**Bagless canister vacuum cleaner for small homes**

**Who and why**
- For people in flats who keep the cleaner in the living room because they have no cupboard for it.
- They want no bags to buy, and they want to see when it needs emptying.

**Business**
- 150,000 a year.
- Factory cost at most 7,000 yen.

**Storage and carrying**
- Stored complete, it takes at most 450 × 300 mm of floor (loose cord aside) and is at most 1,100 mm high.
- Complete mass at most 6 kg.

**Power**
- 100 V, 50/60 Hz, at most 1,000 W.
- Two-pole wall sockets without earth. Plug to JIS C 8303: blades 6.3 × 1.5 × 17 mm at 12.7 mm pitch.
- At least 4.5 m of cord, stored in the body and rewound without winding by hand.

**Cleaning**
- Hard floors and low-pile rugs, indoors.
- Sealed suction at least 15 kPa.
- Nozzle at least 220 mm wide. It stays flat on the floor with the wand anywhere from upright to 30° above the floor, and a turn of the wrist steers it.
- Any powered part at the floor stops when the nozzle is lifted.
- Power is set at the handle, without stooping.
- Wand length adjustable by at least 180 mm.

**Dust**
- At least 0.3 L, visible from the side without opening anything.
- Carried to the bin closed.
- The main filter comes out for washing.

**Handling and strength**
- The body follows the user, towed by its hose.
- Hose, wand and nozzle come apart by hand. No latch needs more than 20 N.
- Every joint from body to nozzle takes 60 N of push or pull, about the weight of the whole machine hung from its hose.

---

**What the brief comes down to**

Three demands shape the machine: a small storage footprint, dust that can be seen from the side, and mains power at the floor without an earth. For sizing I take 25 L/s of air, 20 kPa as the worst sealed suction, and 60 N along hose and wand.

**Design decisions**

1. **The body parks on its tail, with the wand hung on its belly.** A wand laid beside the body would need nearly a metre of floor, and 450 mm is allowed. The body stands upright in a base. A hook on the wand's neck drops into a keyhole in the floor pan and leaves after a 22 mm lift. The top of the outer tube is at 716 mm and the handle adds 261, so the parked height is at most 977 mm. A fixed wand of full working length would add 175 mm and reach 1,152, so the wand telescopes.

2. **The dust cup sits between the wheels, and the wheels have no hubs.** A cup ahead of the wheels would lengthen the body by its own 92 mm. Between them, a through axle would pierce the cup, and hubs with spokes would hide it. Each wheel is therefore a 218 mm ring on six acetal rollers round a fixed track. The middle stays open as a 122 mm window on the clear cup. A tail castor carries the motor's end. A front castor touches only when the hose pulls the nose down.

3. **A cyclone comes before the filter.** A plain filter box would load the pleats with all the dust. Here air enters a barrel on the tangent and climbs a ramp round the outlet tube, then swirls round the mesh thimble on top of it. The dust leaves by a window at the top and falls beside the barrel. The room under the barrel is about 7,200 mm² × 48 mm = 0.35 L. At 25 L/s the air passes 2,200 mm² of open mesh at 11 m/s, and 0.12 m² of pleats at 0.2 m/s.

4. **Suction closes the main air passage.** From the filter the air runs through a walled passage in the floor pan to the fan. At 20 kPa its 10,900 mm² pull the pan up with about 220 N, on to the passage's foam seal.

5. **The reel stands on the motor.** The motor is 100 mm across and the reel 98, so they share one bay. Side by side they would lengthen the body by about another 100 mm. The drum holds 5 m of 4.2 × 6.4 mm cord: 134 cm³ in about 217 cm³, or five eighths. A 0.18 N m spring pulls the cord in with 7 N at the hub's 26 mm radius. A sprung pad wedges against rewinding until a thumb blade lifts it.

6. **A stock universal motor with a triac.** A brushless drive would run longer, but its electronics work against 7,000 yen. The fan takes 850 W and the brush 20 W, so 870 W or 8.7 A. The triac sits on a small channel inside the motor case, in the motor's air.

7. **Plastic where the hand goes.** The sockets have no earth, and mains wires run to the nozzle. Steel wand tubes would bring bare metal beside those wires, so both tubes are ABS. Each key wire must pass 440 kΩ on the main board, whose parts aren't drawn; that limits the current to 141 V / 440 kΩ = 0.32 mA peak.

8. **Wires run beside the dirty air, never in it.** They would catch hair. The hose carries four conductors in its wall. From the handle, two cores run under covers along the wand. At the sliding joint they pass through a sheath outside the tubes, and a coil beyond its end stretches as the wand extends.

9. **Nine notches, 25 mm apart.** Eight steps give 200 mm; seven would give 175 and miss the 180 asked. The notches stay blind in a 5 mm flat wall of the inner tube, so no air leaks through them. The flats also stop the tubes from turning.

10. **One rocker for four latches.** Nozzle, wand length, handle and hose all lock with the same acetal rocker, so one tool serves 600,000 pieces a year. The tooth leans 14°, square to the line to its pivot, so that a pull cannot lift it. At 60 N its 5 mm root sees 60 × 4.1 mm / 12.3 mm³ = 20 MPa.

11. **A brush with its own motor.** An air turbine would need no wires but takes its power from the suction. A 20 W motor drives the brush by a 14 to 30 tooth belt. A floor switch breaks this branch alone.

12. **Two joints at the nozzle.** A hollow tee tilts 100° between cover and sole, its stem going from level to just past upright. Above it a twist joint turns 83° each way. Its axis leans 20° from the wand's, so a turn of the wrist swings the nozzle sideways.

**How the pieces are made at 150,000 a year**

- Housing, covers, handle and nozzle shells: injection-moulded ABS, flame-retardant where they enclose mains parts. Walls of 2 to 2.5 mm, draft, cored bosses.
- Housing, floor pan, tracks, liners and carrying handle: moulded, then painted.
- Cup: clear polycarbonate with tapered walls.
- Motor case: glass-filled flame-retardant nylon, because it holds the hot motor and the reel's arbor.
- Wheel rings: polypropylene, with a thin web between two rims in place of a solid section.
- Wand tubes and brush core: extruded ABS, cut to length. Holes and notches are drilled.
- Seals and felts: die-cut. Mounts: moulded rubber.
- Contacts and slip rings: stamped brass. Wheel pins: cold-headed steel.

**Bought parts**

Fan motor, brush motor with pinion, belt, hose and its slip-ring swivel, castors, reel spring, cord with plug, pleated filter, mesh thimble, plugs and sockets, switches, triac, bristle strips, brush pins and bushes, washer, grommet, cord clamp, foam and felt tape, and 41 tapping screws in five sizes.

**Order of assembly**

1. Castors, seals and grommet go on the housing.
2. Motor in its rubber mounts, then the motor case with triac and exhaust foam; contacts, brake, reel and main board.
3. Floor pan from below. Tracks, then the top cover with inlet duct, hose socket and cord guide.
4. Carrying handle, hose connector and latch, rollers, wheel rings, ring covers, liners.
5. Cup with filter, mesh and cyclone; lid.
6. Wand tubes with collar and seals, then neck and handle, with the hose bonded into its swivel. Latches go in before the channel and neck cover close over them.
7. Nozzle: brush, motor, belt, swivel, wheels and switch into the sole, then cover and bumpers. Two yoke halves join it to the neck.
8. Hose's other end bonded into the connector, insulation and suction tested, wand hooked on.

**Check against the brief**

- Parked size: met, about 400 × 250 mm and at most 977 mm high.
- Mass: met, 4.95 kg plus about 0.25 kg of cord.
- Power: met, 870 W of the 1,000 allowed; the universal fan motor and the rectified brush motor run on 50 or 60 Hz. Plug blades: met, to the standard's sizes.
- Insulation without earth: to be tested.
- Cord: met, 5 m. Rewind: by thumb blade, to be tested.
- Suction: to be tested; I estimate 18 kPa.
- Nozzle width: met, 250 mm over the bumpers. The mouth itself is only 189 mm wide.
- Wand angle: met, from about 13° above the floor, where the parking hook touches it, to 100°. Steering: to be tested.
- Brush stop on lifting: switch fitted, to be tested.
- Power set at the handle: three keys and a triac fitted, but not shown to work; the main board's control circuit must be designed, then tested.
- Wand adjustment: met, 200 mm.
- Dust: met, 0.35 L, seen through both wheels. The filter pulls out of the cup's foot.
- Carried closed: missed in part. The cap stays on, but the cup's 32 mm air inlet still has no flap in the model; it opens into the barrel, not into the dust room. Before release the inlet must get a flap that shuts by itself when the fan stops; what it costs in airflow, and whether fluff can hold it ajar, has to be tested.
- Dust pick-up, and towing by the hose, on hard floors and low rugs: to be tested.
- Hose, wand and nozzle apart by hand: met, at three latches.
- Latch force: to be tested; estimated at 6 to 14 N.
- 60 N at every joint: to be tested. Only the rocker's tooth is calculated above.
- Cost: not costed. The shared rocker, stock motors, extruded tubes and tapping screws serve it. Mouldings, bought parts and labour must be priced against the 7,000 yen before release.

**Weak spots I accept**

- Ground clearance is about 4 mm (109 − 104 at the ring covers, less play), so thick rugs will rub. Low ones may too, where the wheels sink in; that stays open, and if towing shows it, the wheel rings must grow. The treads are hard.
- The wand's channel and covers are glued, so a worn latch there can't be replaced.
- The brush has no key and no cleaning hatch of its own.
- The rewind control is a small blade, not a large button.
- A 0.3 mm slit between the tubes' flats leaks a little air.

design.py (build123d, millimetres) builds the pieces and their assembly, and ends with product, the parts list, where each made piece names the folder of its shop programs. Its other words: bodies: what moves as one, the first standing still; joins: how the copies of a body hold; joints: a tree, each at 0 in the pose drawn; stops: copies that meet at the end of a range; couples: gears, screws, belts and cables; springs: their two ends; cables: drawn only; order: each copy with the way it comes from, and how far; show: about six seconds of the product at work; slings: cloth or cord fast to two bodies; limbs: a latch, tab or flap that bends as part of its piece; yearly: how many are made in a year; spec: the ratings, loads, sizes and flows of such a product. Part 1 of 3:

FILE: design.py
"""Bagless canister vacuum cleaner, parked on its base."""
from functools import cache
from math import atan2, cos, radians, sin, tan

from build123d import *


WALL, SHELL = 2.2, 2.5  # small and large mouldings
BOTH = (1, -1)

# Body, from the wheels' axis: X to its nose, Y to the near wheel, Z to its top when it lies on its wheels
AXLE_HEIGHT = 160
BODY = Plane((0, 0, AXLE_HEIGHT), (0, 0, 1), (1, 0, 0)).location
SIDES = [Plane((0, 0, AXLE_HEIGHT), (0, 0, 1), (0, -s, 0)).location for s in BOTH]
REAR, HALF_WIDTH, DOME_FRONT = -157, 70, 90
UNDERSIDE, SEAM, LEDGE = -103, -79, 112
DECK = SEAM + SHELL
WINDOW_R, KEY_WIDTH = 67.8, 12
REAR_POSTS, NOSE_POSTS = [(-142, 52 * s) for s in BOTH], [(132, 48 * s) for s in BOTH]
PAN_SCREWS, PAN_SEAT = [(x, 50 * s) for x in (-106, 84) for s in BOTH], -98.5
CASE_SCREWS = [(x, y * s) for x, y in ((-126, 60), (-35, 52)) for s in BOTH]
MOTOR_X, MOTOR_FACE, CASE_TOP, REEL_FOOT = -97, -73, 26, 32
REEL_R, REEL_HEIGHT, HUB_R, ARBOR = 49, 44, 26, (42, 62)  # 5 m of flat cord fill it to five eighths
CONTACTS, CONTACT_REACH, RING_WIDTH, CORE_HOLES = (13.5, -25), 19, 8.5, [(-13.5, 0), (-10, -20)]  # each core comes down on the back of its own ring
BRAKE_PIVOT, BRAKE_SWING, BRAKE_HALF, BRAKE_HEIGHT, BRAKE_PIN = (-67, 53, 31.5), 8, 1.75, 64, 5
BRAKE_ARM, THUMB_ARM, PAD_ANGLE = 15, 31, 70  # to the spring and to the thumb; where the pad meets the reel's rim
CORD_MOUTH, CORD_HOLE = (-121, -68.8, REEL_FOOT + REEL_HEIGHT / 2), 14  # in the plane of the drum and on its tangent
LEAD_HOLES = [(-52, -47), (67, -47)]  # the leads run under the deck, from the motor case to the board
CUP_X, CUP_FOOT, CUP_FLOOR, CUP_RIM, FILTER_TOP = 7, DECK + 2, -38, 108, -46
SWIRL_Y, SWIRL_R, RAMP, OUTLET_D, OUTLET_TOP, CATCH_Z = 11, 42.6, (14, 53), 39.4, 56, 90
DUCT_X, DUCT_Z, DUCT_SCREW = 55.4, 34, 110
DUCT_STOP, DUCT_END, SPIGOT_HALF = 85.9, 129, 17
BOARD_AT, BOARD_SIZE = (103, 0, -58), (70, 80)
SOCKETS, GATE_PAD = {"mains": (-29, -15), "fan": (7, -20), "triac": (24, -12), "brush": (-29, 16), "keys": (-20, 33)}, (24, 8)
TRIAC_AT, TRIAC_PITCH, SINK, SINK_ENDS = (4, -45.5, -4), 2.54, 1.5, (-32, 18)  # inside the motor case, in the motor's air and away from the vents
BOARD_HOLES = [(30 * a, 35 * b) for a in BOTH for b in BOTH]
HOOK_X, HOOK_LENGTH, HOOK_LIFT = 48, 26, 22
CASTOR_X, TAIL_X, TAIL_SEAT = 122, -134, -85.5  # the tail castor carries the motor's end; the front one runs 2 mm clear until the hose pulls the nose down

# Hubless wheels: heights are measured out from the body's middle
WHEEL_R, WHEEL_Z, TRACK_R, TRACK_Z, COVER_R, LINER_R = 109, (87, 101.5), 107.5, (70.5, 86.5), 104, 81
ROLLER_CIRCLE, ROLLER_D, ROLLER_BORE, ROLLERS, TRACK_FLAT = 91, 13, 8.5, 6, 102
EAR_CIRCLE, EAR_Z, EARS = 75.5, 94, 3
BOW_ANGLE, BOW_FOOT = 30, (90, 82.5)
BASE_HEIGHT = 55

# Wand: X along it, Y to the far side, Z to its front
WAND_X = -139
WAND = Plane((WAND_X, 0, 0), (0, 0, 1), (-1, 0, 0)).location
NECK_FOOT, NECK_TOP, COLLAR_FOOT, TUBE_FOOT, TUBE_TOP = 205, 318, 358, 405, 716
HOOK_START = AXLE_HEIGHT + HOOK_X - NECK_FOOT
OUTER, OUTER_BORE, INNER, INNER_BORE = (20.5, 19), (18.5, 16.3), (17, 16), (15, 11)  # radius, flat
SPIGOT, LATCH_PIVOT, LOCK_PIVOT = 77, 45, 402
TOOTH_ARM, BUTTON_ARM, ROCKER_Z, ROCKER_SWING = 24, 18, 21.05, 6.6
INNER_LENGTH, NOTCH_PITCH, NOTCHES, PUSH_IN = 373, 25, 9, 25
PULL_OUT = NOTCH_PITCH * (NOTCHES - 1) - PUSH_IN
NOTCH_D, NOTCH_DEPTH, TOOTH_D, TOOTH_DEPTH, TOOTH_LEAN, TOOTH_HOLE = 5.8, 2.7, 5, 2, 14, 6
SHEATH_AT, SHEATH_D, SHEATH_WALL, SHEATH_LENGTH = (9.2, 22.3), 5, 1, 245

# Handle, from the top of the wand: X back, Y up, Z to the near side
HANDLE = Plane((WAND_X, 0, TUBE_TOP), (1, 0, 0), (0, -1, 0)).location
BEND_AT, BEND, LEG_LENGTH, PIPE_R, GRIP_HALF = 77, 19, 16, 18.25, 16
BARREL_R, BARREL_LENGTH, CUFF_R, CUFF = 26, 143, 23.8, (102, 118)
BARREL = Pos(0, BEND_AT) * Rot(0, 0, 90 - BEND)
STRIP = Pos(-114, 118) * Rot(0, 0, 47) * Rot(-90, 0, 0)
FIN_HOLES, LUG_HOLES = [(78, 31), (28, 31)], [(16, -9), (171, -9)]
KEYS, KEY_BOARD_AT, KEY_BOARD_SIZE = (-12, 0, 12), (50, 0, -4.3), (50, 22)
KEY_BOARD_HOLES, KEY_PADS = [(-21, 0), (21, 0)], (19.5, 8)
GRIP = [(-33, 53, 3), (-2, 74, 3), (1, 95, 20), (32, 190, 20), (25, 225, 10), (6, 261, 3), (-121, 125, 3), (-106, 107.5, 8), (-76, 122, 30), (-34, 106, 30)]
PANEL = [(-112, 100, 2), (-26, 50, 2), (-26, 110, 60), (-19, 135, 2), (-58, 158, 2)]  # the sunk web under the finger loop
LOOP = [(-62, 146, 17), (-33, 124, 16), (14, 215, 8), (3, 229, 8), (-27.5, 188, 12), (-31, 175, 2), (-43, 170, 14)]

# Hose
HOSE_R, RIB_HEIGHT, RIB_PITCH, HOSE_BORE_R, CLIP_AT = 21, 2, 8, 17.5, 0.597
CONNECTOR_AT, CONNECTOR_LENGTH, HOSE_SEAT = (DUCT_Z, 0, AXLE_HEIGHT + DOME_FRONT + 0.3), 108, 90
HOSE_LATCH = Plane(Vector(CONNECTOR_AT) + (0, 23.5 - OUTER[1], 0), (0, 0, 1), (0, 1, 0)).location  # the connector's far side takes a rocker, as the wand's flat does
HOSE_PINS = (-6.75, -2.25, 2.25, 6.75)  # two for the keys and two for the brush
HOSE_WAY = [(-86, 0, 929), (-68, 0, 937), (-48, 0, 935), (-23, 0, 921), (-1, 0, 890), (10, 0, 845), (5, -4, 789), (-18, -16, 739), (-54, -32, 690), (-98, -46, 645), (-142, -56, 600),
            (-177, -62, 555), (-195, -65, 516), (-203, -68, 474), (-199, -74, 428), (-175, -80, 388), (-133, -82, 372), (-83, -74, 377), (-39, -56, 391), (-3, -32, 396), (24, -10, 386)]

# Nozzle, from the swivel's axis: X forward, Y to the near end, Z up from the parting
SWIVEL_HEIGHT, NOZZLE_TILT, SWIVEL_RANGE = 138, 37, [-37, 63.5]
NOZZLE = Plane((WAND_X, 0, SWIVEL_HEIGHT), (0, 0, -1), (-1, 0, 0)).location * Rot(0, -NOZZLE_TILT, 0)
NOZZLE_HALF, BUMPER, SOLE_Z, NOZZLE_REAR, NOZZLE_FRONT, HORN_HALF, GAP_HALF = 113, 12, -22, 10, 82, 48, 20.5
TRUNNION_D, BRANCH_D, BRANCH_BORE, SOCKET_D, FLANGE_R, REAR_AXLE = 32, 31, 27.4, 35.5, 19, (-14, 0, -1.5)
TWIST_AT, TWIST_LEAN, TWIST_RANGE, DISC_R, YOKE_SCREW = 40, 20, 83, 23.3, 28.3
TWIST = Pos(TWIST_AT, 0) * Rot(0, TWIST_LEAN, 0) * Plane.YZ.location  # its axis leans from the wand's, so that a turn of the wrist steers the nozzle
FRONT_ROLLER, LIP_NOTCHES, FLOOR_SWITCH, WIRE_WAY = (74.8, 103.5, -19.5), range(-80, 81, 32), (8, -33, -13), (12.3, 12.3)
BRUSH_AT, BRUSH_HALF, BRUSH_MOTOR_X, BELT_Y, PULLEY_D, PINION_D = (60, -9), 96, 27.6, -100, 18.6, 8.4  # 30 and 14 teeth of 2 mm pitch
NOZZLE_SCREWS, NOZZLE_SEAT = [(x, y * s) for x, y in ((30, 11), (17.5, 104)) for s in BOTH], -15.5
CORE_D, CORE_WALL, PIN_D, PIN_LENGTH, PIN_HEAD = 16, 2, 4, 18.5, (7, 1.6)
BUMPER_HOOKS, BUMPER_PEGS, BACK_WALL = (37, 52, 67), (26, 76), 42.5

PLUG_AT = (-213, -40, 12)
CORD_WAY = [(-270, -27), (-350, 11), (-433, 35), (-500, 56), (-539, 100), (-524, 165), (-483, 268), (-435, 296), (-375, 300), (-307, 256), (-182, 176), (-40, 165), (30, 170)]


# ---- Shapes that many pieces share. An outline is a list of corners (x, y, radius), anticlockwise.

def rect(x0, x1, y0, y1, r=0):
    return [(x0, y0, r), (x1, y0, r), (x1, y1, r), (x0, y1, r)]


def turns(points, z=0):
    """Each corner's tip and radius, and the directions into and out of it."""
    tips = [Vector(x, y, z) for x, y, _ in points]
    for k, tip in enumerate(tips):
        yield tip, points[k][2], (tip - tips[k - 1]).normalized(), (tips[(k + 1) % len(tips)] - tip).normalized()


def inset(points, by):
    moved = [(tip + Vector(-u.Y - v.Y, u.X + v.X) * (by / (1 + u.dot(v))), r, by if u.cross(v).Z > 0 else -by) for tip, r, u, v in turns(points)]
    return [(p.X, p.Y, r and max(r - less, 0.3)) for p, r, less in moved]


def arcs(points, z):
    """Each corner's arc: start, tip, end and half its angle."""
    halves = [(tip, r, u, v, radians(u.get_angle(v)) / 2) for tip, r, u, v in turns(points, z)]
    return [(tip - u * r * tan(a), tip, tip + v * r * tan(a), a) for tip, r, u, v, a in halves]


def outline(points, z=0):
    corners, edges = arcs(points, z), []
    for k, (start, tip, end, _) in enumerate(corners):
        edges.append(Edge.make_line(corners[k - 1][2], start))
        if start != end:
            edges.append(Edge.make_tangent_arc(start, tip - start, end))
    return Wire(edges)


def prism(points, z0, z1, draft=0):
    """An outline at z0, narrowing to z1 by the draft."""
    if not draft:
        return Solid.extrude(Face(outline(points, z0)), (0, 0, z1 - z0))
    return Solid.make_loft([outline(points, z0), outline(inset(points, abs(z1 - z0) * tan(radians(draft))), z1)], ruled=True)


def block(x0, x1, y0, y1, z0, z1, r=0, draft=0):
    return prism(rect(*sorted((x0, x1)), *sorted((y0, y1)), r), z0, z1, draft)


def rod(d, z0, z1, draft=0):
    """Diameter d at z0, narrowing to z1 by the draft."""
    foot, length = Plane((0, 0, z0), (1, 0, 0), (0, 0, z1 - z0)), abs(z1 - z0)
    return Solid.make_cone(d / 2, d / 2 - length * tan(radians(draft)), length, foot) if draft else Solid.make_cylinder(d / 2, length, foot)


def pilot(d, z0, z1):
    """A cored hole for a thread-forming screw."""
    return rod(0.8 * d, z0, z1, 0.5)


def turned(*profile):
    """A profile of (r, z) or (r, z, corner radius) revolved about Z."""
    return Solid.revolve(Plane.XZ * Face(outline([(*p, 0)[:3] for p in profile])), 360, Axis.Z)


def ring(r0, r1, z0, z1, draft=0):
    lean = abs(z1 - z0) * tan(radians(draft))
    return turned((r0, z0), (r1, z0), (r1 - lean, z1), (r0 + lean, z1))


ALONG_X, ALONG_Y = Plane.YZ.location, Plane.ZX.location  # lay a shape's Z along X or Y


def dee(radius, flat, x0, x1, draft=0):
    """The wand's section along X: round, with a flat in front."""
    return ALONG_X * (rod(2 * radius, x0, x1, draft) & block(-40, 40, -40, flat, x0, x1, draft=draft))


def body(rows, wall=0):
    """A smooth solid from its first row (z, outline) to its last, which rounds off the rows between. With wall: the room inside, open past the first."""
    if wall:
        way = 1 if rows[-1][0] > rows[0][0] else -1
        girth = [sum(max(p[k] for p in points) - min(p[k] for p in points) for k in (0, 1)) / 4 for _, points in rows]
        leans = [0, *(atan2(girth[k] - girth[k + 1], abs(rows[k + 1][0] - rows[k][0])) for k in range(len(rows) - 1)), radians(90)]
        mitres = [(wall * cos((a + b) / 2) / cos((a - b) / 2), wall * sin((a + b) / 2) / cos((a - b) / 2)) for a, b in zip(leans, leans[1:])]
        rows = [(z - way * drop, inset(points, by)) for (z, points), (by, drop) in zip(rows, [(wall, 0.5), *mitres[1:]])]
    halfway = [((a[0] + b[0]) / 2, [tuple((u + v) / 2 for u, v in zip(p, q)) for p, q in zip(a[1], b[1])]) for a, b in zip(rows[1:-2], rows[2:-1])]
    ends, faces = [rows[0], *halfway, rows[-1]], []
    for span in zip(ends, rows[1:-1], ends[1:]):
        net = [arcs(points, z) for z, points in span]
        for k in range(len(net[0])):
            faces.append(Face.make_bezier_surface([[row[k - 1][2], row[k][0]] for row in net]))
            faces.append(Face.make_bezier_surface([list(row[k][:3]) for row in net], [[1, cos(row[k][3]), 1] for row in net]))
    return Solid(Shell(faces + [Face(outline(points, z)) for z, points in (rows[0], rows[-1])]))


def pillow(points, z0, z1, edge, way=1):
    """Rows of a drafted block with a round far edge; with way -1, of a hole that flares."""
    height, slope = z1 - z0, way * tan(radians(1.5))
    waist = height * max(1 - 2 * edge / abs(height), 0.1)
    return [(z0, points), (z0 + waist, inset(points, abs(waist) * slope)), (z1, inset(points, abs(height) * slope)), (z1, inset(points, way * edge))]


def spring_arm(root, tip):
    """A snap arm between two sections (z, x0, x1, half width); it leans out toward its barb, for draft."""
    return Solid.make_loft([outline(rect(x0, x1, -half, half), z) for z, x0, x1, half in (root, tip)], ruled=True)


def cut(*shapes):
    add(list(shapes), mode=Mode.SUBTRACT)


def made(*shapes):
    """A plain part: these shapes joined."""
    with BuildPart() as part:
        add(list(shapes))
    return part.part


# ---- Body

def plan(z, nose, crown, r_front, rear=None, half=None, r_rear=25):
    """The body's outline at height z; rear and sides have 1.25 degrees of draft unless they are given."""
    lean = abs(z) * tan(radians(1.25))
    rear, half = rear or REAR + lean, half or HALF_WIDTH - lean
    return z, [(rear, -half, r_rear), (nose - crown, -half, r_front), (nose, 0, 1.7 * half), (nose - crown, half, r_front), (rear, half, r_rear)]


HOUSING = [plan(0, 158, 11, 12), plan(-45, 157, 11, 12), plan(SEAM, 148, 15, 12)]
PAN = [plan(SEAM, 148, 15, 12), plan(-90, 143, 16, 12, -154.7, 67.4), plan(UNDERSIDE, 130, 15, 12, -153.7, 65.5), plan(UNDERSIDE, 112, 12, 6, -145, 58, 16)]
DOME = [plan(0, DOME_FRONT, 1, 20), plan(64, 88.5, 2, 30), plan(94, 85, 4, 38, -148, 67.5, 34), plan(LEDGE, 77, 5, 34, -92, 64, 36)]
LID = [plan(LEDGE + 0.3, 77, 5, 34, -92, 64, 36), plan(124, 70, 5, 33, -64, 63.2, 35), plan(140, 46, 4, 26, -36, 46, 26), plan(141, 22, 2, 9, -12, 18, 9)]
CUP = rect(-46, 46, -57, 57, 30)
CASE = [(-55.4, -60, 55), (55.4, -60, 6), (55.4, 60, 6), (-55.4, 60, 55)]
PLENUM = rect(MOTOR_X - 22.5, CUP_X + 39, -39, 39, 34)
BASE = pillow([(-127, -124, 36), (79, -124, 62), (122, -40, 70), (122, 40, 70), (79, 124, 62), (-127, 124, 36)], 0, BASE_HEIGHT, 6)


def windows():
    """The round seats of both tracks, with the notches for their keys."""
    return [ALONG_Y * rod(2 * WINDOW_R, -80, 80), *(block(60, WINDOW_R + 5, 62 * s, 80 * s, -KEY_WIDTH / 2 - 0.2, KEY_WIDTH / 2 + 0.2) for s in BOTH)]


def base_pocket(grow=0):
    rows = [(BASE_HEIGHT + 1, 111.5, 71.8), (SHELL - grow, 84, 71)]
    pocket = Solid.make_loft([outline(inset([(-half - 34, -half, 6), (top, -half, 34), (top, half, 34), (-half - 34, half, 6)], -grow), z) for z, top, half in rows], ruled=True)
    rooms = ((rect(-110, -90, -13.5, 13.5, 1), TAIL_X - 13.5), (rect(CORD_MOUTH[2] - 12, CORD_MOUTH[2] + 14, 60, 135, 1), CORD_MOUTH[0] - 13))  # for the tail castor, and for cord and plug
    return pocket.fuse(*(prism(inset(room, -grow), BASE_HEIGHT + 1, AXLE_HEIGHT + x - grow, 1) for room, x in rooms))


def wheel_wells():
    return [block(-38, 38, 64 * s, 107 * s, BASE_HEIGHT + 1, 49, 3, 3) for s in BOTH]


def make_base():
    """The body lifts out of it, so that the wheels reach the floor."""
    with BuildPart() as base:
        add([body(BASE), prism(inset(BASE[0][1], -0.8), 0, 14, 1.5)])
        cut(body(BASE, SHELL) - base_pocket(SHELL), base_pocket(), *wheel_wells())
        add([block(-100, 84, 40 * s, 42 * s, 2, 11, draft=0.5) for s in BOTH])  # cradle
        cut(*(BODY * body(shell) for shell in (PAN, HOUSING, DOME)))
    return base.part


def make_housing():
    with BuildPart() as housing:
        add(body(HOUSING))
        cut(body(HOUSING, SHELL), *windows())
        with Locations(*REAR_POSTS, *NOSE_POSTS):
            add(rod(12.5, DECK - 1, 0, 1))
            cut(rod(8.5, SEAM, -12, 1), pilot(3.5, 0, -14))
        with Locations(*CASE_SCREWS):
            add(rod(7, SEAM + 1, -89, 1))
            cut(pilot(3.5, DECK, -87.6))
        with Locations(*PAN_SCREWS):
            add(rod(7.5, SEAM + 1, PAN_SEAT + SHELL, 1))
            cut(pilot(3.5, PAN_SEAT + SHELL, SEAM))
        with Locations([(BOARD_AT[0] + x, y) for x, y in BOARD_HOLES]):
            add(rod(6.5, DECK - 1, BOARD_AT[2], 1))
            cut(pilot(2.9, BOARD_AT[2], BOARD_AT[2] - 10), rod(2.6, SEAM, BOARD_AT[2] - 11.5, 1))
        with Locations((CASTOR_X, 0)):
            add(rod(11, DECK - 1, SEAM + 17, 1))
            cut(pilot(6, SEAM, SEAM + 15))
        with Locations((TAIL_X, 0)):
            add(rod(8.4, SEAM + 1, TAIL_SEAT, 1))
            cut(pilot(4, TAIL_SEAT, SEAM + 1))
        with Locations(*LEAD_HOLES):
            cut(rod(10, SEAM, DECK))
        add(Pos(MOTOR_X, 0) * ring(22, 24, DECK - 1, DECK + 2, 1))  # fan inlet
        cut(Pos(MOTOR_X, 0) * rod(43.6, SEAM, DECK) & prism(inset(PLENUM, 4.4), SEAM, DECK))
        with Locations((CUP_X, 0)):  # the grid under the filter, and the guides of the cup's foot
            cut(*(block(x - 3, x + 3, -half, half, SEAM, DECK, 2) for x, half in zip(range(-24, 25, 8), (16, 24, 29, 30, 29, 24, 16))))
            add([block(*guide, DECK - 1, DECK + 8, draft=1) for s in BOTH for guide in ((44 * s, 46 * s, -12, 12), (-12, 12, 55 * s, 57 * s))])
        add(block(DUCT_X + 1.8, DUCT_X + 5.4, -62.6, 62.6, DECK - 1, DUCT_Z, draft=0.5))  # bulkhead, with the duct's saddle
        cut(block(DUCT_X, DUCT_X + 8, -22, 22, DUCT_Z + 1, DUCT_Z - 21.5, draft=1))
        cut(*(block(REAR - 2, REAR + 5, y - 2.5, y + 2.5, -29, -4) for y in range(-32, 33, 8)))  # exhaust vents
    return housing.part


def castor_wells(grow=0):
    """The tail's wall ends under the passage's seal"""
    return [Pos(x, 0) * rod(d + 2 * grow, UNDERSIDE - 1, top, 1) for x, d, top in ((CASTOR_X, 40, SEAM + 1), (TAIL_X, 26.4, SEAM - 3.2))]


def make_floor_pan():
    with BuildPart() as pan:
        add(body(PAN))
        cut(body(PAN, SHELL).cut(*castor_wells(WALL)), *castor_wells())
        add(prism(PLENUM, UNDERSIDE + 1, SEAM - 2, 0.6) - prism(inset(PLENUM, SHELL), UNDERSIDE + 1, SEAM - 2, -0.6))  # air passage from filter to fan
        with Locations(*PAN_SCREWS):
            add(rod(12, UNDERSIDE + 1, PAN_SEAT + SHELL, 1))
            cut(rod(7.6, UNDERSIDE, PAN_SEAT, 1), rod(3.8, UNDERSIDE, SEAM))
        add([block(HOOK_X - 3.5, CASTOR_X - 18, 10.4 * s, 12.4 * s, UNDERSIDE + 1, UNDERSIDE + 13, draft=0.7) for s in BOTH])
        eye = HOOK_X + HOOK_LENGTH + 1  # keyhole for the parking hook, between two ribs
        cut(block(HOOK_X, eye + 1, -2.2, 2.2, UNDERSIDE, UNDERSIDE + SHELL), block(eye, HOOK_X + HOOK_LENGTH + HOOK_LIFT, -9.6, 9.6, UNDERSIDE, UNDERSIDE + SHELL))
    return pan.part


def scallop(s, grow=0):
    """The recess of a rear screw of the top cover."""
    x, y = REAR_POSTS[0]
    return block(-180, x + 5 + grow, (y - 5 - grow) * s, 90 * s, SHELL - 2 * grow, LEDGE, 5 + grow, -0.5)


def duct_hole():
    return ALONG_X * block(-21.6, 21.6, DUCT_Z - 21.6, DUCT_Z + 21.6, DOME_FRONT + 2, DOME_FRONT - 10, 8, 1)


def socket_hole():
    return BODY.inverse() * HOSE_LATCH * ALONG_X * block(-10.05, 10.05, 19.35, 25.45, 2, -8)


CORD_GUIDE = Pos(*CORD_MOUTH) * Rot(90, 0, 0)


def cord_hole():
    return CORD_GUIDE * rod(CORD_HOLE, 2, -5)

def make_cord_guide():
    """Leads the cord off the drum without an edge, and stops the plug"""
    r = CORD_HOLE / 2
    with BuildPart() as guide:
        add(turned((5.3, -8), (r - 0.3, -8), (r + 0.4, -3.2), (r + 0.4, -2.8), (r - 0.1, -2.8), (r - 0.1, 0.2), (10.5, 0.2), (10.5, 2.6, 1.2), (4.3, 2.6, 4.5), (4.2, -3.5)))
        cut(block(-0.8, 0.8, -9, 9, -8, -1, draft=1))  # lets the barb spring in
    return guide.part


def thumb_slot():
    """For the brake's thumb blade"""
    return Pos(BRAKE_PIVOT[0] - THUMB_ARM, BRAKE_PIVOT[1]) * block(-6, 6, -2.5, 7.5, LEDGE, 90, 1, 1)


def make_top_cover():
    with BuildPart() as cover:
        add(body(DOME))
        add(prism(inset(HOUSING[0][1], 0.3), 0, SHELL) & block(55, 170, -80, 80, 0, SHELL))  # apron over the nose
        cut(body(DOME, SHELL).cut(*(scallop(s, WALL) for s in BOTH)), *(scallop(s) for s in BOTH))
        guards = [block(x - 0.6, x + 0.6, -62, 62, z, LEDGE, draft=-0.5) for x, z in ((DUCT_X + 9.5, DUCT_Z), (MOTOR_X + 46.5, REEL_FOOT + REEL_HEIGHT + 2))]  # keep fingers from the board and the reel
        socket = Pos(*BRAKE_PIVOT) * Pos(0, 0, BRAKE_HEIGHT + 0.5)  # the brake lever's upper bearing
        add(made(*guards, socket * rod(BRAKE_PIN + 3.6, 0, 16, -0.7)) & body(DOME, 1))
        cut(block(DUCT_X + 5, DUCT_X + 14, -24.8, 24.8, DUCT_Z, DUCT_Z + 21.8, draft=1), socket * rod(BRAKE_PIN + 0.5, 0, 12, 0.5))
        cut(*windows(), duct_hole(), socket_hole())
        with Locations((CUP_X, 0)):
            cut(prism(inset(CUP, -0.3), LEDGE - 4, LEDGE + 1), block(-54.2, 54.2, -9, 9, LEDGE - 4, LEDGE + 1), block(-10, 10, -60.3, 60.3, LEDGE - 4, LEDGE + 1))
        with Locations(*REAR_POSTS, *NOSE_POSTS):
            cut(rod(3.8, 0, SHELL))
        cut(cord_hole(), thumb_slot())
    return cover.part


# Hubless wheels: each ring runs on rollers, on a track round the window

def make_track(side):
    foot, top = TRACK_Z
    with BuildPart() as track:
        add(turned((65.2, 63), (72, 63), (72, 65.3), (WINDOW_R - 0.3, 65.3), (WINDOW_R - 0.3, foot), (TRACK_R, foot), (TRACK_R - 0.3, top), (TRACK_R - 2.2, top),
                   (TRACK_R - 2.5, foot + SHELL), (63.2, foot + SHELL), (63.2, foot), (65, foot)))
        add(block(-40, 40, (TRACK_FLAT - 2.4) * side, 110 * side, foot + 1, top, draft=1) & rod(2 * TRACK_R - 2, foot, top))
        cut(block(-50, 50, TRACK_FLAT * side, 120 * side, foot, top, draft=-1))  # a flat keeps it off the carpet
        add([block(66.5, 71.8, KEY_WIDTH / 2 * s, (KEY_WIDTH / 2 - WALL) * s, 65, foot + 0.3) for s in BOTH])  # key
        with PolarLocations(ROLLER_CIRCLE, ROLLERS):
            add([rod(11.5, foot + 1, WHEEL_Z[0], 1), rod(ROLLER_BORE - 0.3, WHEEL_Z[0], WHEEL_Z[1], 0.5)])
            cut(rod(7, foot, WHEEL_Z[0] - 2.5, 1), rod(3.8, WHEEL_Z[0] - 2.5, WHEEL_Z[1] - 2, 0.5))
        with PolarLocations(EAR_CIRCLE, EARS):
            add(rod(6.6, foot + 1, EAR_Z, 0.5))
            cut(pilot(2.9, EAR_Z, EAR_Z - 10), rod(2.8, foot, EAR_Z - 11.5, 1))
        with PolarLocations(BOW_FOOT[0], 1, -BOW_ANGLE * side):  # the carrying handle's seat
            add(rod(8, foot + 1, BOW_FOOT[1], 1))
            cut(pilot(2.9, BOW_FOOT[1], foot + 1.5), block(10, 22, -7.6, 7.6, top + 1, foot + SHELL, draft=1))
    return track.part


def make_wheel():
    z0, z1 = WHEEL_Z
    race, mid = ROLLER_CIRCLE + ROLLER_D / 2 + 0.45, (z0 + z1) / 2
    half = [(race + 0.1, z0), (race + 2.2, z0), (race + 2.4, mid - 1.2), (WHEEL_R - 2.6, mid - 1.2), (WHEEL_R - 2.4, z0), (WHEEL_R - 0.15, z0)]
    return made(turned((race, mid), *half, (WHEEL_R, mid), *[(r, 2 * mid - z) for r, z in half[::-1]]))


def make_roller():
    """Runs on a pin of the track"""
    return made(ring(ROLLER_BORE / 2, ROLLER_D / 2, 0, WHEEL_Z[1] - WHEEL_Z[0], 0.5))


def ring_dome(below=0):
    """All that lies under the ring cover's outer face, or so far below it."""
    with BuildPart() as dome:
        with BuildSketch(Plane.XZ):
            with BuildLine():
                arc = ThreePointArc((76, 116.3 - below), (104, 107.5 - below), (156, 80 - below))
                Polyline(arc @ 1, (156, 60), (0, 60), (0, 116.3 - below), arc @ 0)
            make_face()
        revolve(axis=Axis.Z)
    return Rot(0, 0, 180) * dome.part


def make_ring_cover():
    with BuildPart() as cover:
        with BuildSketch(Plane.XY.offset(70)) as face:
            Circle(COVER_R)
            add(Face(outline([(60, -58, 0), (141, -41, 6), (149, 0, 120), (141, 41, 6), (60, 58, 0)])))
            fillet(face.vertices().filter_by(lambda v: 80 < v.X < 100), 42)
        extrude(amount=50)
        add(ring_dome(), mode=Mode.INTERSECT)
        cut(ring_dome(2.4))
        add([ring(LINER_R - 1, LINER_R + 2.2, 113.5, EAR_Z, 0.5), ring(96.5, 99.2, 108.4, WHEEL_Z[1] + 0.4, 1)])  # the outer rib keeps wheel and rollers in
        cut(rod(2 * LINER_R, 117, EAR_Z, 0.5))
        with PolarLocations(EAR_CIRCLE, EARS):
            add(block(-4.3, 6.5, -5, 5, EAR_Z, EAR_Z + WALL, 1))
            cut(rod(3.2, EAR_Z, EAR_Z + WALL))
    return cover.part


def make_liner():
    seat = TRACK_Z[0] + SHELL + 0.1
    return made(turned((61, 68), (62.8, 68), (63.7, TRACK_Z[0] - 0.7), (63.7, TRACK_Z[0] - 0.1), (63, TRACK_Z[0] - 0.1), (63, seat), (64, seat), (64.2, 86.5),
                       (LINER_R - 0.7, 112.4), (LINER_R - 0.7, 114.6), (LINER_R - 1.8, 114.6), (61.5, 86.5, 3)))


BOW_HALF = [(84, 85, 1), (120, 85, 20), (164, 52, 22)], [(149, 45, 10), (114, 73.5, 10), (84, 73.5, 1)]
BOW = pillow([*((x, -y, r) for x, y, r in BOW_HALF[0]), (173, 0, 150), *BOW_HALF[0][::-1], *BOW_HALF[1][::-1], (157, 0, 135), *((x, -y, r) for x, y, r in BOW_HALF[1])], 6.5, -7, 4.5)


def bow_hole(s):
    return Pos(BOW_FOOT[0], 0) * ALONG_Y * rod(3.2, BOW_FOOT[1] * s, 140 * s)


def make_carrying_handle():
    x, y = BOW_FOOT
    with BuildPart() as bow:
        add(body(BOW))
        cut(body(BOW, WALL), block(70, x + 8, -90, 90, -10, 10, draft=1))
        for s in BOTH:
            add(block(x - 6, x + 10, y * s, (y + 2.4) * s, 6.5, -4.5, draft=0.5))
            cut(bow_hole(s))
    return bow.part


# Fan motor, cord reel and brake

EXHAUST = rect(-37, 37, -31, -2, 1)


def exhaust_port(grow=0):
    """A snout that holds the exhaust foam against the vents."""
    return ALONG_X * prism(inset(EXHAUST, -grow), -55.6, -30, -0.5 if grow else 0.5)


def make_motor_case():
    x, y, z = BRAKE_PIVOT
    with BuildPart() as case:
        with Locations((MOTOR_X, 0)):
            add([prism(CASE, DECK, CASE_TOP, 0.75), exhaust_port(2)])
            cut(prism(inset(CASE, WALL), DECK, CASE_TOP - WALL, 0.75))
            add([ring(15, 17, CASE_TOP - 1, 14, 1), rod(14, CASE_TOP, CASE_TOP + 1), rod(12, CASE_TOP, ARBOR[0], 0.5), block(-3.5, 3.5, -3.5, 3.5, *ARBOR, draft=0.5)])
            cut(rod(7.5, CASE_TOP - 3, ARBOR[0] - WALL, 1), pilot(3.5, ARBOR[1], ARBOR[0] - 3))
            screen = prism(inset(CASE, 1.4), CASE_TOP - 1, 70, 0.5) - prism(inset(CASE, 1.4 + WALL), CASE_TOP - 1, 70, -0.5)  # between the reel and the windows
            add(screen & block(26, 60, -70, 70, CASE_TOP - 1, 70, draft=1) - Pos(x - MOTOR_X, y) * block(-6, 6, 0, 9, 70, CASE_TOP - 1, draft=1))
            cut(exhaust_port(), Pos(45, -44) * rod(8, CASE_TOP - 3, CASE_TOP))
            with Locations(TRIAC_AT):
                add(rod(7, 0, CASE_TOP - 1 - TRIAC_AT[2], -1))
                cut(pilot(2.9, 0, 8), rod(4, CASE_TOP - TRIAC_AT[2], 10, 1))
        for sx, sy in CASE_SCREWS:
            add((Pos(sx, sy) * block(-8, 4.5, -8 if sy > 0 else -4.5, 4.5 if sy > 0 else 8, DECK, DECK + SHELL, 4)) - Pos(MOTOR_X, 0) * prism(inset(CASE, 1), DECK, DECK + 3))
            cut(Pos(sx, sy) * rod(3.8, DECK, DECK + SHELL))
        with Locations([(MOTOR_X + CONTACT_REACH, r) for r in CONTACTS]):
            add(rod(5, CASE_TOP - 1, CASE_TOP - 8, 1))
            cut(pilot(2.2, CASE_TOP, CASE_TOP - 7))
            add([block(-4, LEAF_TAIL, (LEAF_WIDTH / 2 + 0.1) * s, (LEAF_WIDTH / 2 + 1.6) * s, CASE_TOP, CASE_TOP + 2, draft=1) for s in BOTH])  # keep the contact from turning
        with Locations((x, y)):
            add(rod(BRAKE_PIN + 3.6, CASE_TOP, z - 4.7))  # the brake lever's lower bearing
            cut(rod(BRAKE_PIN + 0.4, z, CASE_TOP - 3))
            add(block(BRAKE_ARM - 5.2, BRAKE_ARM + 5.2, -20.5, -4.55, CASE_TOP, z + 4, draft=0.5))  # the brake spring's pocket, and the lever's stop
            cut(block(BRAKE_ARM - 3.6, BRAKE_ARM + 3.6, -18.5, 0, z + 5, z - 3.5, draft=0.5), block(BRAKE_ARM - 2, BRAKE_ARM + 2, -17.5, 0, z, CASE_TOP, draft=0.5))
    return case.part


def make_front_mount():
    return made(turned((23.4, 0), (52.7, 0), (52.7, 22), (49.2, 22), (49.2, 4), (23.4, 4)))


def make_rear_mount():
    return made(turned((10, 0), (15, 0), (15, 10.8), (5, 10.8), (5, 5.1), (10, 5.1)))


def make_fan_motor():
    with BuildPart() as motor:
        add(turned((19, 0), (50, 0, 2), (50, 36, 2), (34, 38), (34, 82, 5), (10.3, 83), (10.3, 92), (0, 92), (0, 88), (4.05, 88), (4.05, 80), (32, 80), (32, 35), (48.5, 34), (48.5, 1.5), (19, 1.5)))
        cut(block(-18, 18, -40, 40, 46, 74))
        add([block(32.5, 42, y - 3, y + 3, 70, 71) for y in (-6, 6)])
    return motor.part


def make_fan_rotor():
    with BuildPart() as rotor:
        add([rod(8, 4, 88), rod(88, 11, 12), rod(30, 40, 76)])
        with PolarLocations(30, 9):
            add(Rot(0, 0, 40) * block(-14, 14, -0.4, 0.4, 3, 11))
    return rotor.part


def cord_window():
    return block(-HUB_R - 1, -HUB_R + 3, -5, 5, 2.3, 9.9)


def make_cord_clamp():
    return made(made(cord_window(), block(-HUB_R + 2.9, -HUB_R + 4.5, -6, 6, 2.3, 9.9), block(-HUB_R - 1.5, -HUB_R + 0.2, -5.6, 5.6, 2.4, 9.8) - rod(2 * HUB_R, 0, 10)) - Pos(0, 0, 6.1) * ALONG_X * rod(5.6, -30, -20))


def make_reel():
    top, inner, outer = REEL_HEIGHT, abs(CONTACTS[0]) + RING_WIDTH / 2 + 0.1, abs(CONTACTS[1]) - RING_WIDTH / 2 - 0.1
    barrier = (inner, 0), (inner + 0.6, -1.8), (outer - 0.6, -1.8), (outer, 0)  # centres both slip rings, and stands between the poles
    with BuildPart() as reel:
        add(turned((6.2, -4.9), (8.2, -4.9), (8.4, 0), *barrier, (REEL_R - 2, 0), (REEL_R - 1.9, -3), (REEL_R, -3), (REEL_R, 1.8), (HUB_R, 2.3), (HUB_R, top - 2.3), (REEL_R, top - 1.8), (REEL_R, top),
                   (HUB_R - 1.8, top), (HUB_R - 2.2, 2.2), (8.4, 2.2), (8.2, 9.9), (6.35, 9.9)))
        add(block(HUB_R - 4.5, HUB_R - 1, -1.3, 1.3, 2, 30, draft=0.5))  # keys the spring's case
        cut(cord_window(), *(Pos(*hole) * rod(2.5, -1, 3) for hole in CORE_HOLES))  # cord and its cores
    return reel.part


def make_slip_ring(r):
    return flat(0.5, 2 * r + RING_WIDTH, 2 * r - RING_WIDTH)


LEAF, LEAF_WIDTH, LEAF_R, LEAF_TAIL, LEAF_LEGS, LEAF_BENDS = 0.4, 7, 1, 5, (4.6, 12.7, 2.5), (23, -50)


def make_contact():
    with BuildPart() as contact:
        with BuildSketch(Plane.XZ):
            with BuildLine():
                leg = Line((-LEAF_TAIL, LEAF / 2), (LEAF_LEGS[0], LEAF / 2))
                for angle, length in zip(LEAF_BENDS, LEAF_LEGS[1:]):
                    bend = JernArc(leg @ 1, leg % 1, LEAF_R + LEAF / 2, angle)
                    leg = Line(bend @ 1, bend @ 1 + (bend % 1) * length)
            trace(line_width=LEAF)
        extrude(amount=LEAF_WIDTH / 2, both=True)
        cut(rod(2.4, 0, LEAF))
    return contact.part


def make_spring_case():
    return made(ring(6.05, HUB_R - 2.35, 0, ARBOR[1] - ARBOR[0] - 0.1) - block(HUB_R - 4.6, HUB_R, -1.35, 1.35, 0, 21))


def make_spring_arbor():
    return made(rod(12, 0, ARBOR[1] - ARBOR[0]) - block(-3.5, 3.5, -3.5, 3.5, 0, 21))


BRAKE_SHOE = Pos(MOTOR_X - BRAKE_PIVOT[0], -BRAKE_PIVOT[1]) * Rot(0, 0, PAD_ANGLE) * Pos(REEL_R + 2.8, 0) * Rot(0, -90, 0)


def make_brake_lever():
    """Hung like a door between motor case and top cover, with the pad at its foot and the thumb blade at its top.
    The pad touches 10 mm along the rim from the pivot and 11 mm inside it: winding back wedges it on, and pulling the cord eases it off."""
    reach, back, blade, top = BRAKE_ARM + 5, THUMB_ARM + 5, 5 - THUMB_ARM, BRAKE_HEIGHT
    with BuildPart() as lever:
        with BuildSketch(Plane.XZ):
            add(Face(outline([(-back, -4.5, 1), (reach, -4.5, 0), (reach, 4.5, 0), (4, 24, 10), (4, top, 0), (blade, top, 4), (blade, 80, 2), (-back, 80, 2)])))
        extrude(amount=BRAKE_HALF, both=True)
        add([rod(BRAKE_PIN, -9, top + 8), Pos(BRAKE_ARM, 0) * ALONG_Y * rod(4, 0, -4.5)])  # hinge pin, and the spring's peg
        with Locations((BRAKE_SHOE.position.X, 0)):
            add(ALONG_Y * block(-4, 4, -4.5, 4.5, 0, -8, draft=1))
            cut(ALONG_Y * block(-1.8, 1.8, -2, 2.3, BRAKE_HALF, -1.6, draft=1))
        cut(BRAKE_SHOE * block(-6, 6, -6, 7, 0, 6))
    return lever.part


# Dust cup and air inlet

CUP_CATCHES = {"near catch": Rot(0, 0, 90), "far catch": Rot(0, 0, -90)}  # hold the cap on the cup
SWIRL, CAP_Z = Pos(0, SWIRL_Y), CUP_RIM + 2


def make_cup():
    """The filter sits in its skirt, and comes out with it"""
    with BuildPart() as cup:
        add([prism(CUP, CUP_RIM, CUP_FOOT + 4, 0.75), prism(inset(CUP, 2.34), CUP_FOOT + 4, CUP_FOOT, 8)])  # the foot leads in past the inlet's seal
        cut(prism(inset(CUP, WALL), CUP_RIM, CUP_FLOOR + WALL, 0.75), prism(inset(CUP, 4.2), CUP_FOOT, CUP_FLOOR, 0.5))
        add([block(*rib, CUP_FLOOR + 1, FILTER_TOP, draft=1) for s in BOTH for rib in ((36 * s, 42.5 * s, -0.8, 0.8), (-0.8, 0.8, 47 * s, 53.5 * s))])  # bear on the filter's frame
        with Locations(SWIRL):
            add(rod(OUTLET_D, CUP_FLOOR + 1, OUTLET_TOP, 0.6))
            cut(rod(OUTLET_D - 4, CUP_FLOOR, OUTLET_TOP, 0.6))
        with Locations(*CUP_CATCHES.values()):
            add([block(56, 58.4, 2.6 * s, 4.6 * s, CUP_RIM, CATCH_Z, draft=0.5) for s in BOTH])
        cut(Pos(0, 0, DUCT_Z) * ALONG_X * rod(32, 38, 50))
    return cup.part


def make_filter():
    """41 pleats, 22 deep: 0.12 m2 in a soft frame, with a bar to pull it out by"""
    folds = [(1.25 * k - 51.25, FILTER_TOP - 22 * (k % 2) - 0.5) for k in range(83)]
    with BuildPart() as cartridge:
        add(prism(inset(CUP, 4.05), CUP_FOOT, FILTER_TOP, 0.5))
        cut(prism(inset(CUP, 7), CUP_FOOT, FILTER_TOP))
        pleats = ALONG_X * prism([(y, z, 0) for y, z in folds] + [(y, z - 4, 0) for y, z in folds[::-1]], -41, 41)
        add([pleats & prism(inset(CUP, 6), CUP_FOOT, FILTER_TOP), block(-40, 40, -1, 1, CUP_FOOT + 0.5, FILTER_TOP - 20)])
    return cartridge.part


def make_mesh():
    """2,200 mm2 of it are open; its holes aren't drawn"""
    r = OUTLET_D / 2 - (OUTLET_TOP - CUP_FLOOR - 4) * tan(radians(0.6))
    return made(turned((r + 0.03, -6), (r + 0.4, -6), (r + 0.3, 50, 5), (0, 50), (0, 49.7), (r - 0.1, 49.7, 4.6), (r - 0.05, 0)))


def under_ramp(drop=0):
    """All that lies under the cyclone's floor, or so far below it: it climbs once round, and ends in a wall that turns the incoming air along the barrel."""
    low, high = (z - drop for z in RAMP)
    ramp = Face.make_surface_from_curves(*(Edge.make_helix((high - low) * 360 / 294, high - low, r, lefthand=True) for r in (15, 50)))
    landing = Rot(0, 0, 29) * block(0, 70, drop - 15, 40, -40, high - 0.8, draft=0.6) & Rot(0, 0, 20) * block(0, 70, -60, 0, -40, 60)
    return block(-60, 60, -60, 60, -50, low).fuse(Pos(0, 0, low - 1) * Rot(0, 0, -50) * Solid.extrude(ramp, (0, 0, -45)), landing)


def swirl_barrel(wall=0):
    return rod(2 * (SWIRL_R - wall), CAP_Z, 0, 0.75)


def swirl_inlet():
    return ALONG_X * block(-28.3, 8, RAMP[0] + 0.6, RAMP[1] - 2, 50, 24, draft=0.6) - under_ramp()


def make_cyclone():
    """The air swirls up round the mesh, and flings the dust out at the top; it falls beside the barrel, out of the air's way"""
    with BuildPart() as cyclone:
        add([swirl_barrel(), ALONG_X * block(-30.5, 4, 0, RAMP[1] + 0.4, 25, 50, draft=0.6) & Pos(0, -SWIRL_Y) * prism(inset(CUP, WALL + 0.3), CUP_RIM, 0, 0.75)])
        cut(under_ramp(2), swirl_barrel(2) - under_ramp(), swirl_inlet())
        cut(rod(OUTLET_D, 0, CAP_Z), block(-25, 25, -50, -20, CAP_Z, 80, 3, 1))
    return cyclone.part


def cap_bow(grow=0):
    return ALONG_X * block(-32 - grow, 32 + grow, LEDGE - 9, 132 + grow, 8, -8, 6 + grow, 0.6 * (not grow))


def make_cup_cap():
    """The cup is lifted and carried by its bow, shut; the cyclone comes out with it"""
    with BuildPart() as cap:
        add(prism(inset(CUP, -0.1), CAP_Z, LEDGE, 1))
        add(cap_bow(3) & block(-6, 6, -35, 35, LEDGE, 140, draft=1) - cap_bow())
        add(SWIRL * ring(SWIRL_R - 3.8, SWIRL_R - 2.08, CAP_Z, CAP_Z - 3, 1))  # centres the cyclone
        with Locations(*CUP_CATCHES.values()):
            add([block(55, 58, -8.9, 8.9, CAP_Z, LEDGE), spring_arm((LEDGE, 57.1, 59.5, 9), (CATCH_Z - 2, 57.35, 59.75, 8.7)),
                 spring_arm((CATCH_Z - 2, 57.35, 59.75, 8.7), (CATCH_Z - 7, 58.8, 59.8, 8.6))])
            cut(catch_window())
    return cap.part


def catch_window():
    return block(56.8, 62, -5.3, 5.3, LEDGE, CATCH_Z - 0.05, draft=0.5)


LID_LATCHES = {"front latch": Pos(CUP_X, 0), "rear latch": Pos(CUP_X, 0) * Rot(0, 0, 180)}  # pinched to lift the lid
FINGER_NOTCH = block(53, 120, -10, 10, 142, LEDGE, draft=1)


def make_cup_lid():
    with BuildPart() as lid:
        add(body(LID))
        cut(body(LID, WALL))
        above = block(-100, 100, -70, 70, LEDGE + 2, 150) - body(LID, 1)
        add(Pos(CUP_X, 0) * (prism(inset(CUP, 0.4), LEDGE, 142, -0.5) - prism(inset(CUP, 2.2), LEDGE, 142, 0.5)) - above)  # holds the cup down on its seal
        for at in LID_LATCHES.values():
            cut(at * FINGER_NOTCH)
            add(at * spring_arm((140, 51.4, 53.3, 8.4), (LEDGE - 8, 51.9, 53.8, 8)) - above)
            add(at * ALONG_Y * prism([(LEDGE - 8, 53, 0), (LEDGE - 2.6, 53, 0), (LEDGE - 2.6, 55.2, 0), (LEDGE - 3.4, 55.2, 0), (LEDGE - 8, 53.7, 0)], -7.5, 7.5))
    return lid.part


# Die-cut pieces: the outline or diameter, and that of the hole
LID_SEAL, PASSAGE_SEAL = (inset(CUP, -0.2), inset(CUP, 3.2)), (inset(PLENUM, -1.5), inset(PLENUM, 4.2))
CUP_SEAL, INLET_SEAL = (inset(CUP, 2.2), inset(CUP, 8)), (rect(-24, 24, -24, 24, 10), 33)
EXHAUST_FOAM, BRAKE_PAD, KEY_SHEET = rect(-37.5, 37.5, -15, 15, 1), rect(-3.5, 3.5, -4, 4, 1), rect(-22, 22, -9, 9, 4)


def flat(thickness, outside, hole=None):
    with BuildPart() as sheet:
        with BuildSketch():
            for shape, mode in ((outside, Mode.ADD), (hole, Mode.SUBTRACT))[:1 + bool(hole)]:
                add(Face(outline(shape)), mode=mode) if isinstance(shape, list) else Circle(shape / 2, mode=mode)
        extrude(amount=thickness)
    return sheet.part


def make_lid_seal():
    return flat(3, *LID_SEAL)


def make_passage_seal():
    return flat(3, *PASSAGE_SEAL)


def make_cup_seal():
    return flat(3, *CUP_SEAL)


def make_inlet_seal():
    return flat(5, *INLET_SEAL)


def make_exhaust_foam():
    """Fills the motor case's snout: it quietens the exhaust and keeps back the motor's carbon dust."""
    return flat(6, EXHAUST_FOAM)


def make_brake_pad():
    return flat(3, BRAKE_PAD)


HOSE_SCREW = Pos(4, 0, DUCT_SCREW + AXLE_HEIGHT - CONNECTOR_AT[2]) * ALONG_Y  # in the connector's axes
HOSE_TOOTH = HOSE_LATCH * Pos(LATCH_PIVOT - TOOTH_ARM, 0)
DUCT = Pos(DUCT_Z, 0, AXLE_HEIGHT + DUCT_X)

def duct_notch():
    """Where the hose latch's tooth catches"""
    return DUCT.inverse() * HOSE_TOOTH * rod(NOTCH_D + 1, 12, 60)


def make_inlet_duct():
    length = DUCT_END - DUCT_X
    with BuildPart() as duct:
        add([block(-25, 25, -25, 25, 0, SHELL, 10), block(-21.3, 21.3, -21.3, 21.3, 0, length, 8, 0.5)])
        cut(block(-19.1, 19.1, -19.1, 19.1, 0, length, 6, 0.5), block(-19.7, 19.7, -19.7, 19.7, length, length - 4, 6.5, 25))
        add([block(0.6, 3.2, 20 * s, 23.7 * s, 1, DUCT_STOP - DUCT_X, draft=0.5) for s in BOTH])  # bear on the top cover, against the seal's push and the hose's pull
        cut(duct_notch(), duct_slot())
    return duct.part


def duct_slot():
    """Lets the spigot's screw boss in, one way round only"""
    return block(0.4, 7.6, -23, -17, DUCT_END - DUCT_X, DUCT_SCREW - DUCT_X - 3.5, draft=0.5)


def spigot(grow, z0=1, z1=HOSE_SEAT - WALL):
    return prism(inset(rect(-SPIGOT_HALF, SPIGOT_HALF, -SPIGOT_HALF, SPIGOT_HALF, 4.2), -grow), z0, z1, -0.5)


def make_hose_spigot():
    """Carries the air from the hose into the duct, clear of latch and wires"""
    top = HOSE_SEAT - WALL
    with BuildPart() as pipe:
        add([spigot(0), block(-20.3, 20.3, -20.3, 20.3, top, top - 2, 7.2, 1)])
        cut(spigot(-2))
        add([block(1, 7, -15.6, -11.8, 1, 24, draft=0.5), HOSE_SCREW * rod(6.2, -16, -20.98, 1)])
        cut(HOSE_SCREW * pilot(2.9, -21, -12.7))
    return pipe.part


def make_connector_seal():
    return made(spigot(2.5, 2, 14) - spigot(0))


def make_grommet():
    return made(turned((3.4, -3.5), (5.3, -3.5), (5.3, 0), (6.5, 0), (6.5, 1.2), (3.4, 1.2)))


def connector_outside():
    section = [(-23, -23.5, 10), (23, -23.5, 10), (24, 0, 60), (23, 23.5, 10), (-23, 23.5, 10), (-24, 0, 60)]
    return prism(section, 0, CONNECTOR_LENGTH) & turned((0, 0), (31, 0), (31, HOSE_SEAT - 2), (23.5, HOSE_SEAT + 2), (23.5, CONNECTOR_LENGTH), (0, CONNECTOR_LENGTH))


def make_connector():
    top = CONNECTOR_LENGTH
    with BuildPart() as connector:
        add(connector_outside())
        add(prism([(-24, -26, 20), (35, -26, 2), (36, 0, 60), (35, 26, 2), (-24, 26, 20), (-26, 0, 30)], top - 4, top) & ALONG_X * prism([(-27, top - 2.2, 0), (0, top - 3.2, 0), (27, top - 2.2, 0), (27, top, 0), (-27, top, 0)], -30, 40))
        add(block(22, 32, -1.2, 1.2, HOSE_SEAT - 12, top - 2))
        for s, start in zip(BOTH, (14, 3)):  # slotted guide on each side; the far one begins beside the cover
            add([ALONG_Y * block(HOSE_SEAT + z, HOSE_SEAT + z + 2.4, start, 33, 0, 24.8 * s, draft=0.7) for z in (-13.5, -7.5)])
        add(ALONG_Y * block(HOSE_SEAT - 12, HOSE_SEAT - 6.5, 3.6, 9, -22, -24.7, draft=0.7))
        cut(block(-21.2, 21.2, -21.2, 21.2, 0, HOSE_SEAT - WALL, 8, 0.5), rod(2 * HOSE_BORE_R, 80, top), rod(2 * HOSE_R + 0.36, top, HOSE_SEAT, 0.5))
        cut(HOSE_SCREW * rod(3.2, -25, -18), HOSE_SCREW * rod(6.5, -25, -22.8))
        cut(Pos(*CONNECTOR_AT).inverse() * HOSE_TOOTH * rod(TOOTH_HOLE + 1.6, 15, 20), ALONG_Y * block(HOSE_SEAT + 2.5, HOSE_SEAT + 5.5, -3.5, 3.5, 25, 19))  # for the tooth and the hose's wires
    return connector.part


def make_hose_plug():
    """Its pins are dead when it is out"""
    return made(block(4, 13, -9, 9, OUTER[1] + 0.03, 25.3), *(Pos(4, y, SHEATH_AT[1]) * Rot(0, -90, 0) * contact_pin() for y in HOSE_PINS))


def make_hose_socket():
    with BuildPart() as socket:
        add([block(-14, -1, -10, 10, 19.4, 25.4), block(-1.3, -0.3, -11.5, 11.5, 19.4, 26.6), prism([(-8, -10, 0), (-4.9, -10.45, 0), (-4.9, 10.45, 0), (-8, 10, 0)], 20.4, 24.4)])
        cut(*(Pos(-0.3, y, SHEATH_AT[1]) * Rot(0, -90, 0) * contact_hole(12) for y in HOSE_PINS))
    return socket.part


def contact_pin():
    return turned((0, 0), (1, 0), (1, 13.5), (0.3, 15), (0, 15))


def contact_hole(depth):
    return turned((0, 0), (1.7, 0), (1.03, 1), (1.03, depth), (0, depth))


# Castor and electrical parts

def make_castor_stem(d, length):
    with BuildPart() as stem:
        with BuildSketch():
            RegularPolygon(d + 1, 6, major_radius=False)
        extrude(amount=-2)
        add([rod(d, 0, length), rod(5, -6, -2)])
    return stem.part


def make_castor_wheel(d, trail):
    drop, half = 7.5 + d / 2, d / 4
    with BuildPart() as castor:
        add([rod(d, -2.1, -6), *(block(-4, trail + 4, (half + 0.5) * s, (half + 2.5) * s, -4, -drop - 3, 0.5) for s in BOTH)])
        with Locations((trail, 0, -drop)):
            add([ALONG_Y * rod(d, -half, half), ALONG_Y * rod(3, -half - 2, half + 2)])
        cut(rod(5.1, 0, -6))
    return castor.part


def make_board(size, holes, hole_d):
    with BuildPart() as board:
        with BuildSketch():
            Rectangle(*size)
            with Locations(*holes):
                Circle(hole_d / 2, mode=Mode.SUBTRACT)
        extrude(amount=1.6)
    return board.part


def make_main_board():
    return make_board(BOARD_SIZE, BOARD_HOLES, 3.2)


def make_triac():
    """TO-220F, hanging by its insulated tab. From +X its legs are T1, T2 and the gate."""
    legs = [block(k * TRIAC_PITCH - 0.4, k * TRIAC_PITCH + 0.4, -26, -13, -2.9, -2.4) for k in (-1, 0, 1)]
    return made(block(-5, 5, -13, 2.8, -1.3, 0) - rod(3.7, -2, 0), block(-5, 5, -13, -3.8, -4.5, 0), *legs)


SINK_HALF = [(0, 9), (18, 9), (18, 9 - SINK), (SINK, 9 - SINK)]
SINK_SECTION = SINK_HALF + [(z, -x) for z, x in SINK_HALF[::-1]]


def make_heat_sink():
    """A length of channel."""
    with BuildPart() as sink:
        add(ALONG_Y * prism([(*corner, 0) for corner in SINK_SECTION], *SINK_ENDS))
        cut(rod(3.2, 0, SINK))
    return sink.part


# Mains plug

def make_mains_plug():
    """JIS C 8303: blades 6.3 x 1.5 x 17 at 12.7 pitch."""
    with BuildPart() as plug:
        add(body([(0, rect(-8, 8, -12, 12, 3)), (-14, rect(-8, 8, -11.5, 11.5, 3)), (-27, rect(-5.5, 5.5, -6.5, 6.5, 3))]))
        add([rod(8, -26, -46, 3), *(rod(10, z, z - 2) for z in range(-30, -45, -4))])
    return plug.part


def make_plug_blade():
    return made(block(-3.15, 3.15, -0.75, 0.75, 0, 17) - Pos(0, 0, 11.7) * ALONG_Y * rod(3, -1, 1))


# ---- Wand

def tooth_axis(x, way):
    """A tooth and its notch lean square to the line from the rocker's pivot, which lies toward way, so that no load lifts the tooth."""
    return Pos(x, 0, INNER[1]) * Rot(0, -TOOTH_LEAN * way, 0)


def make_outer_tube():
    with BuildPart() as tube:
        add(dee(*OUTER, 0, TUBE_TOP - TUBE_FOOT))
        cut(dee(*OUTER_BORE, 0, TUBE_TOP - TUBE_FOOT))
        cut(*(axis * rod(TOOTH_HOLE, -2, 6) for axis in TOOTH_HOLES))
    return tube.part


TOOTH_HOLES = [tooth_axis(LOCK_PIVOT + TOOTH_ARM - TUBE_FOOT, -1), tooth_axis(TUBE_TOP - LATCH_PIVOT - TOOTH_ARM - TUBE_FOOT, 1)]
INNER_FOOT = NECK_TOP - SPIGOT
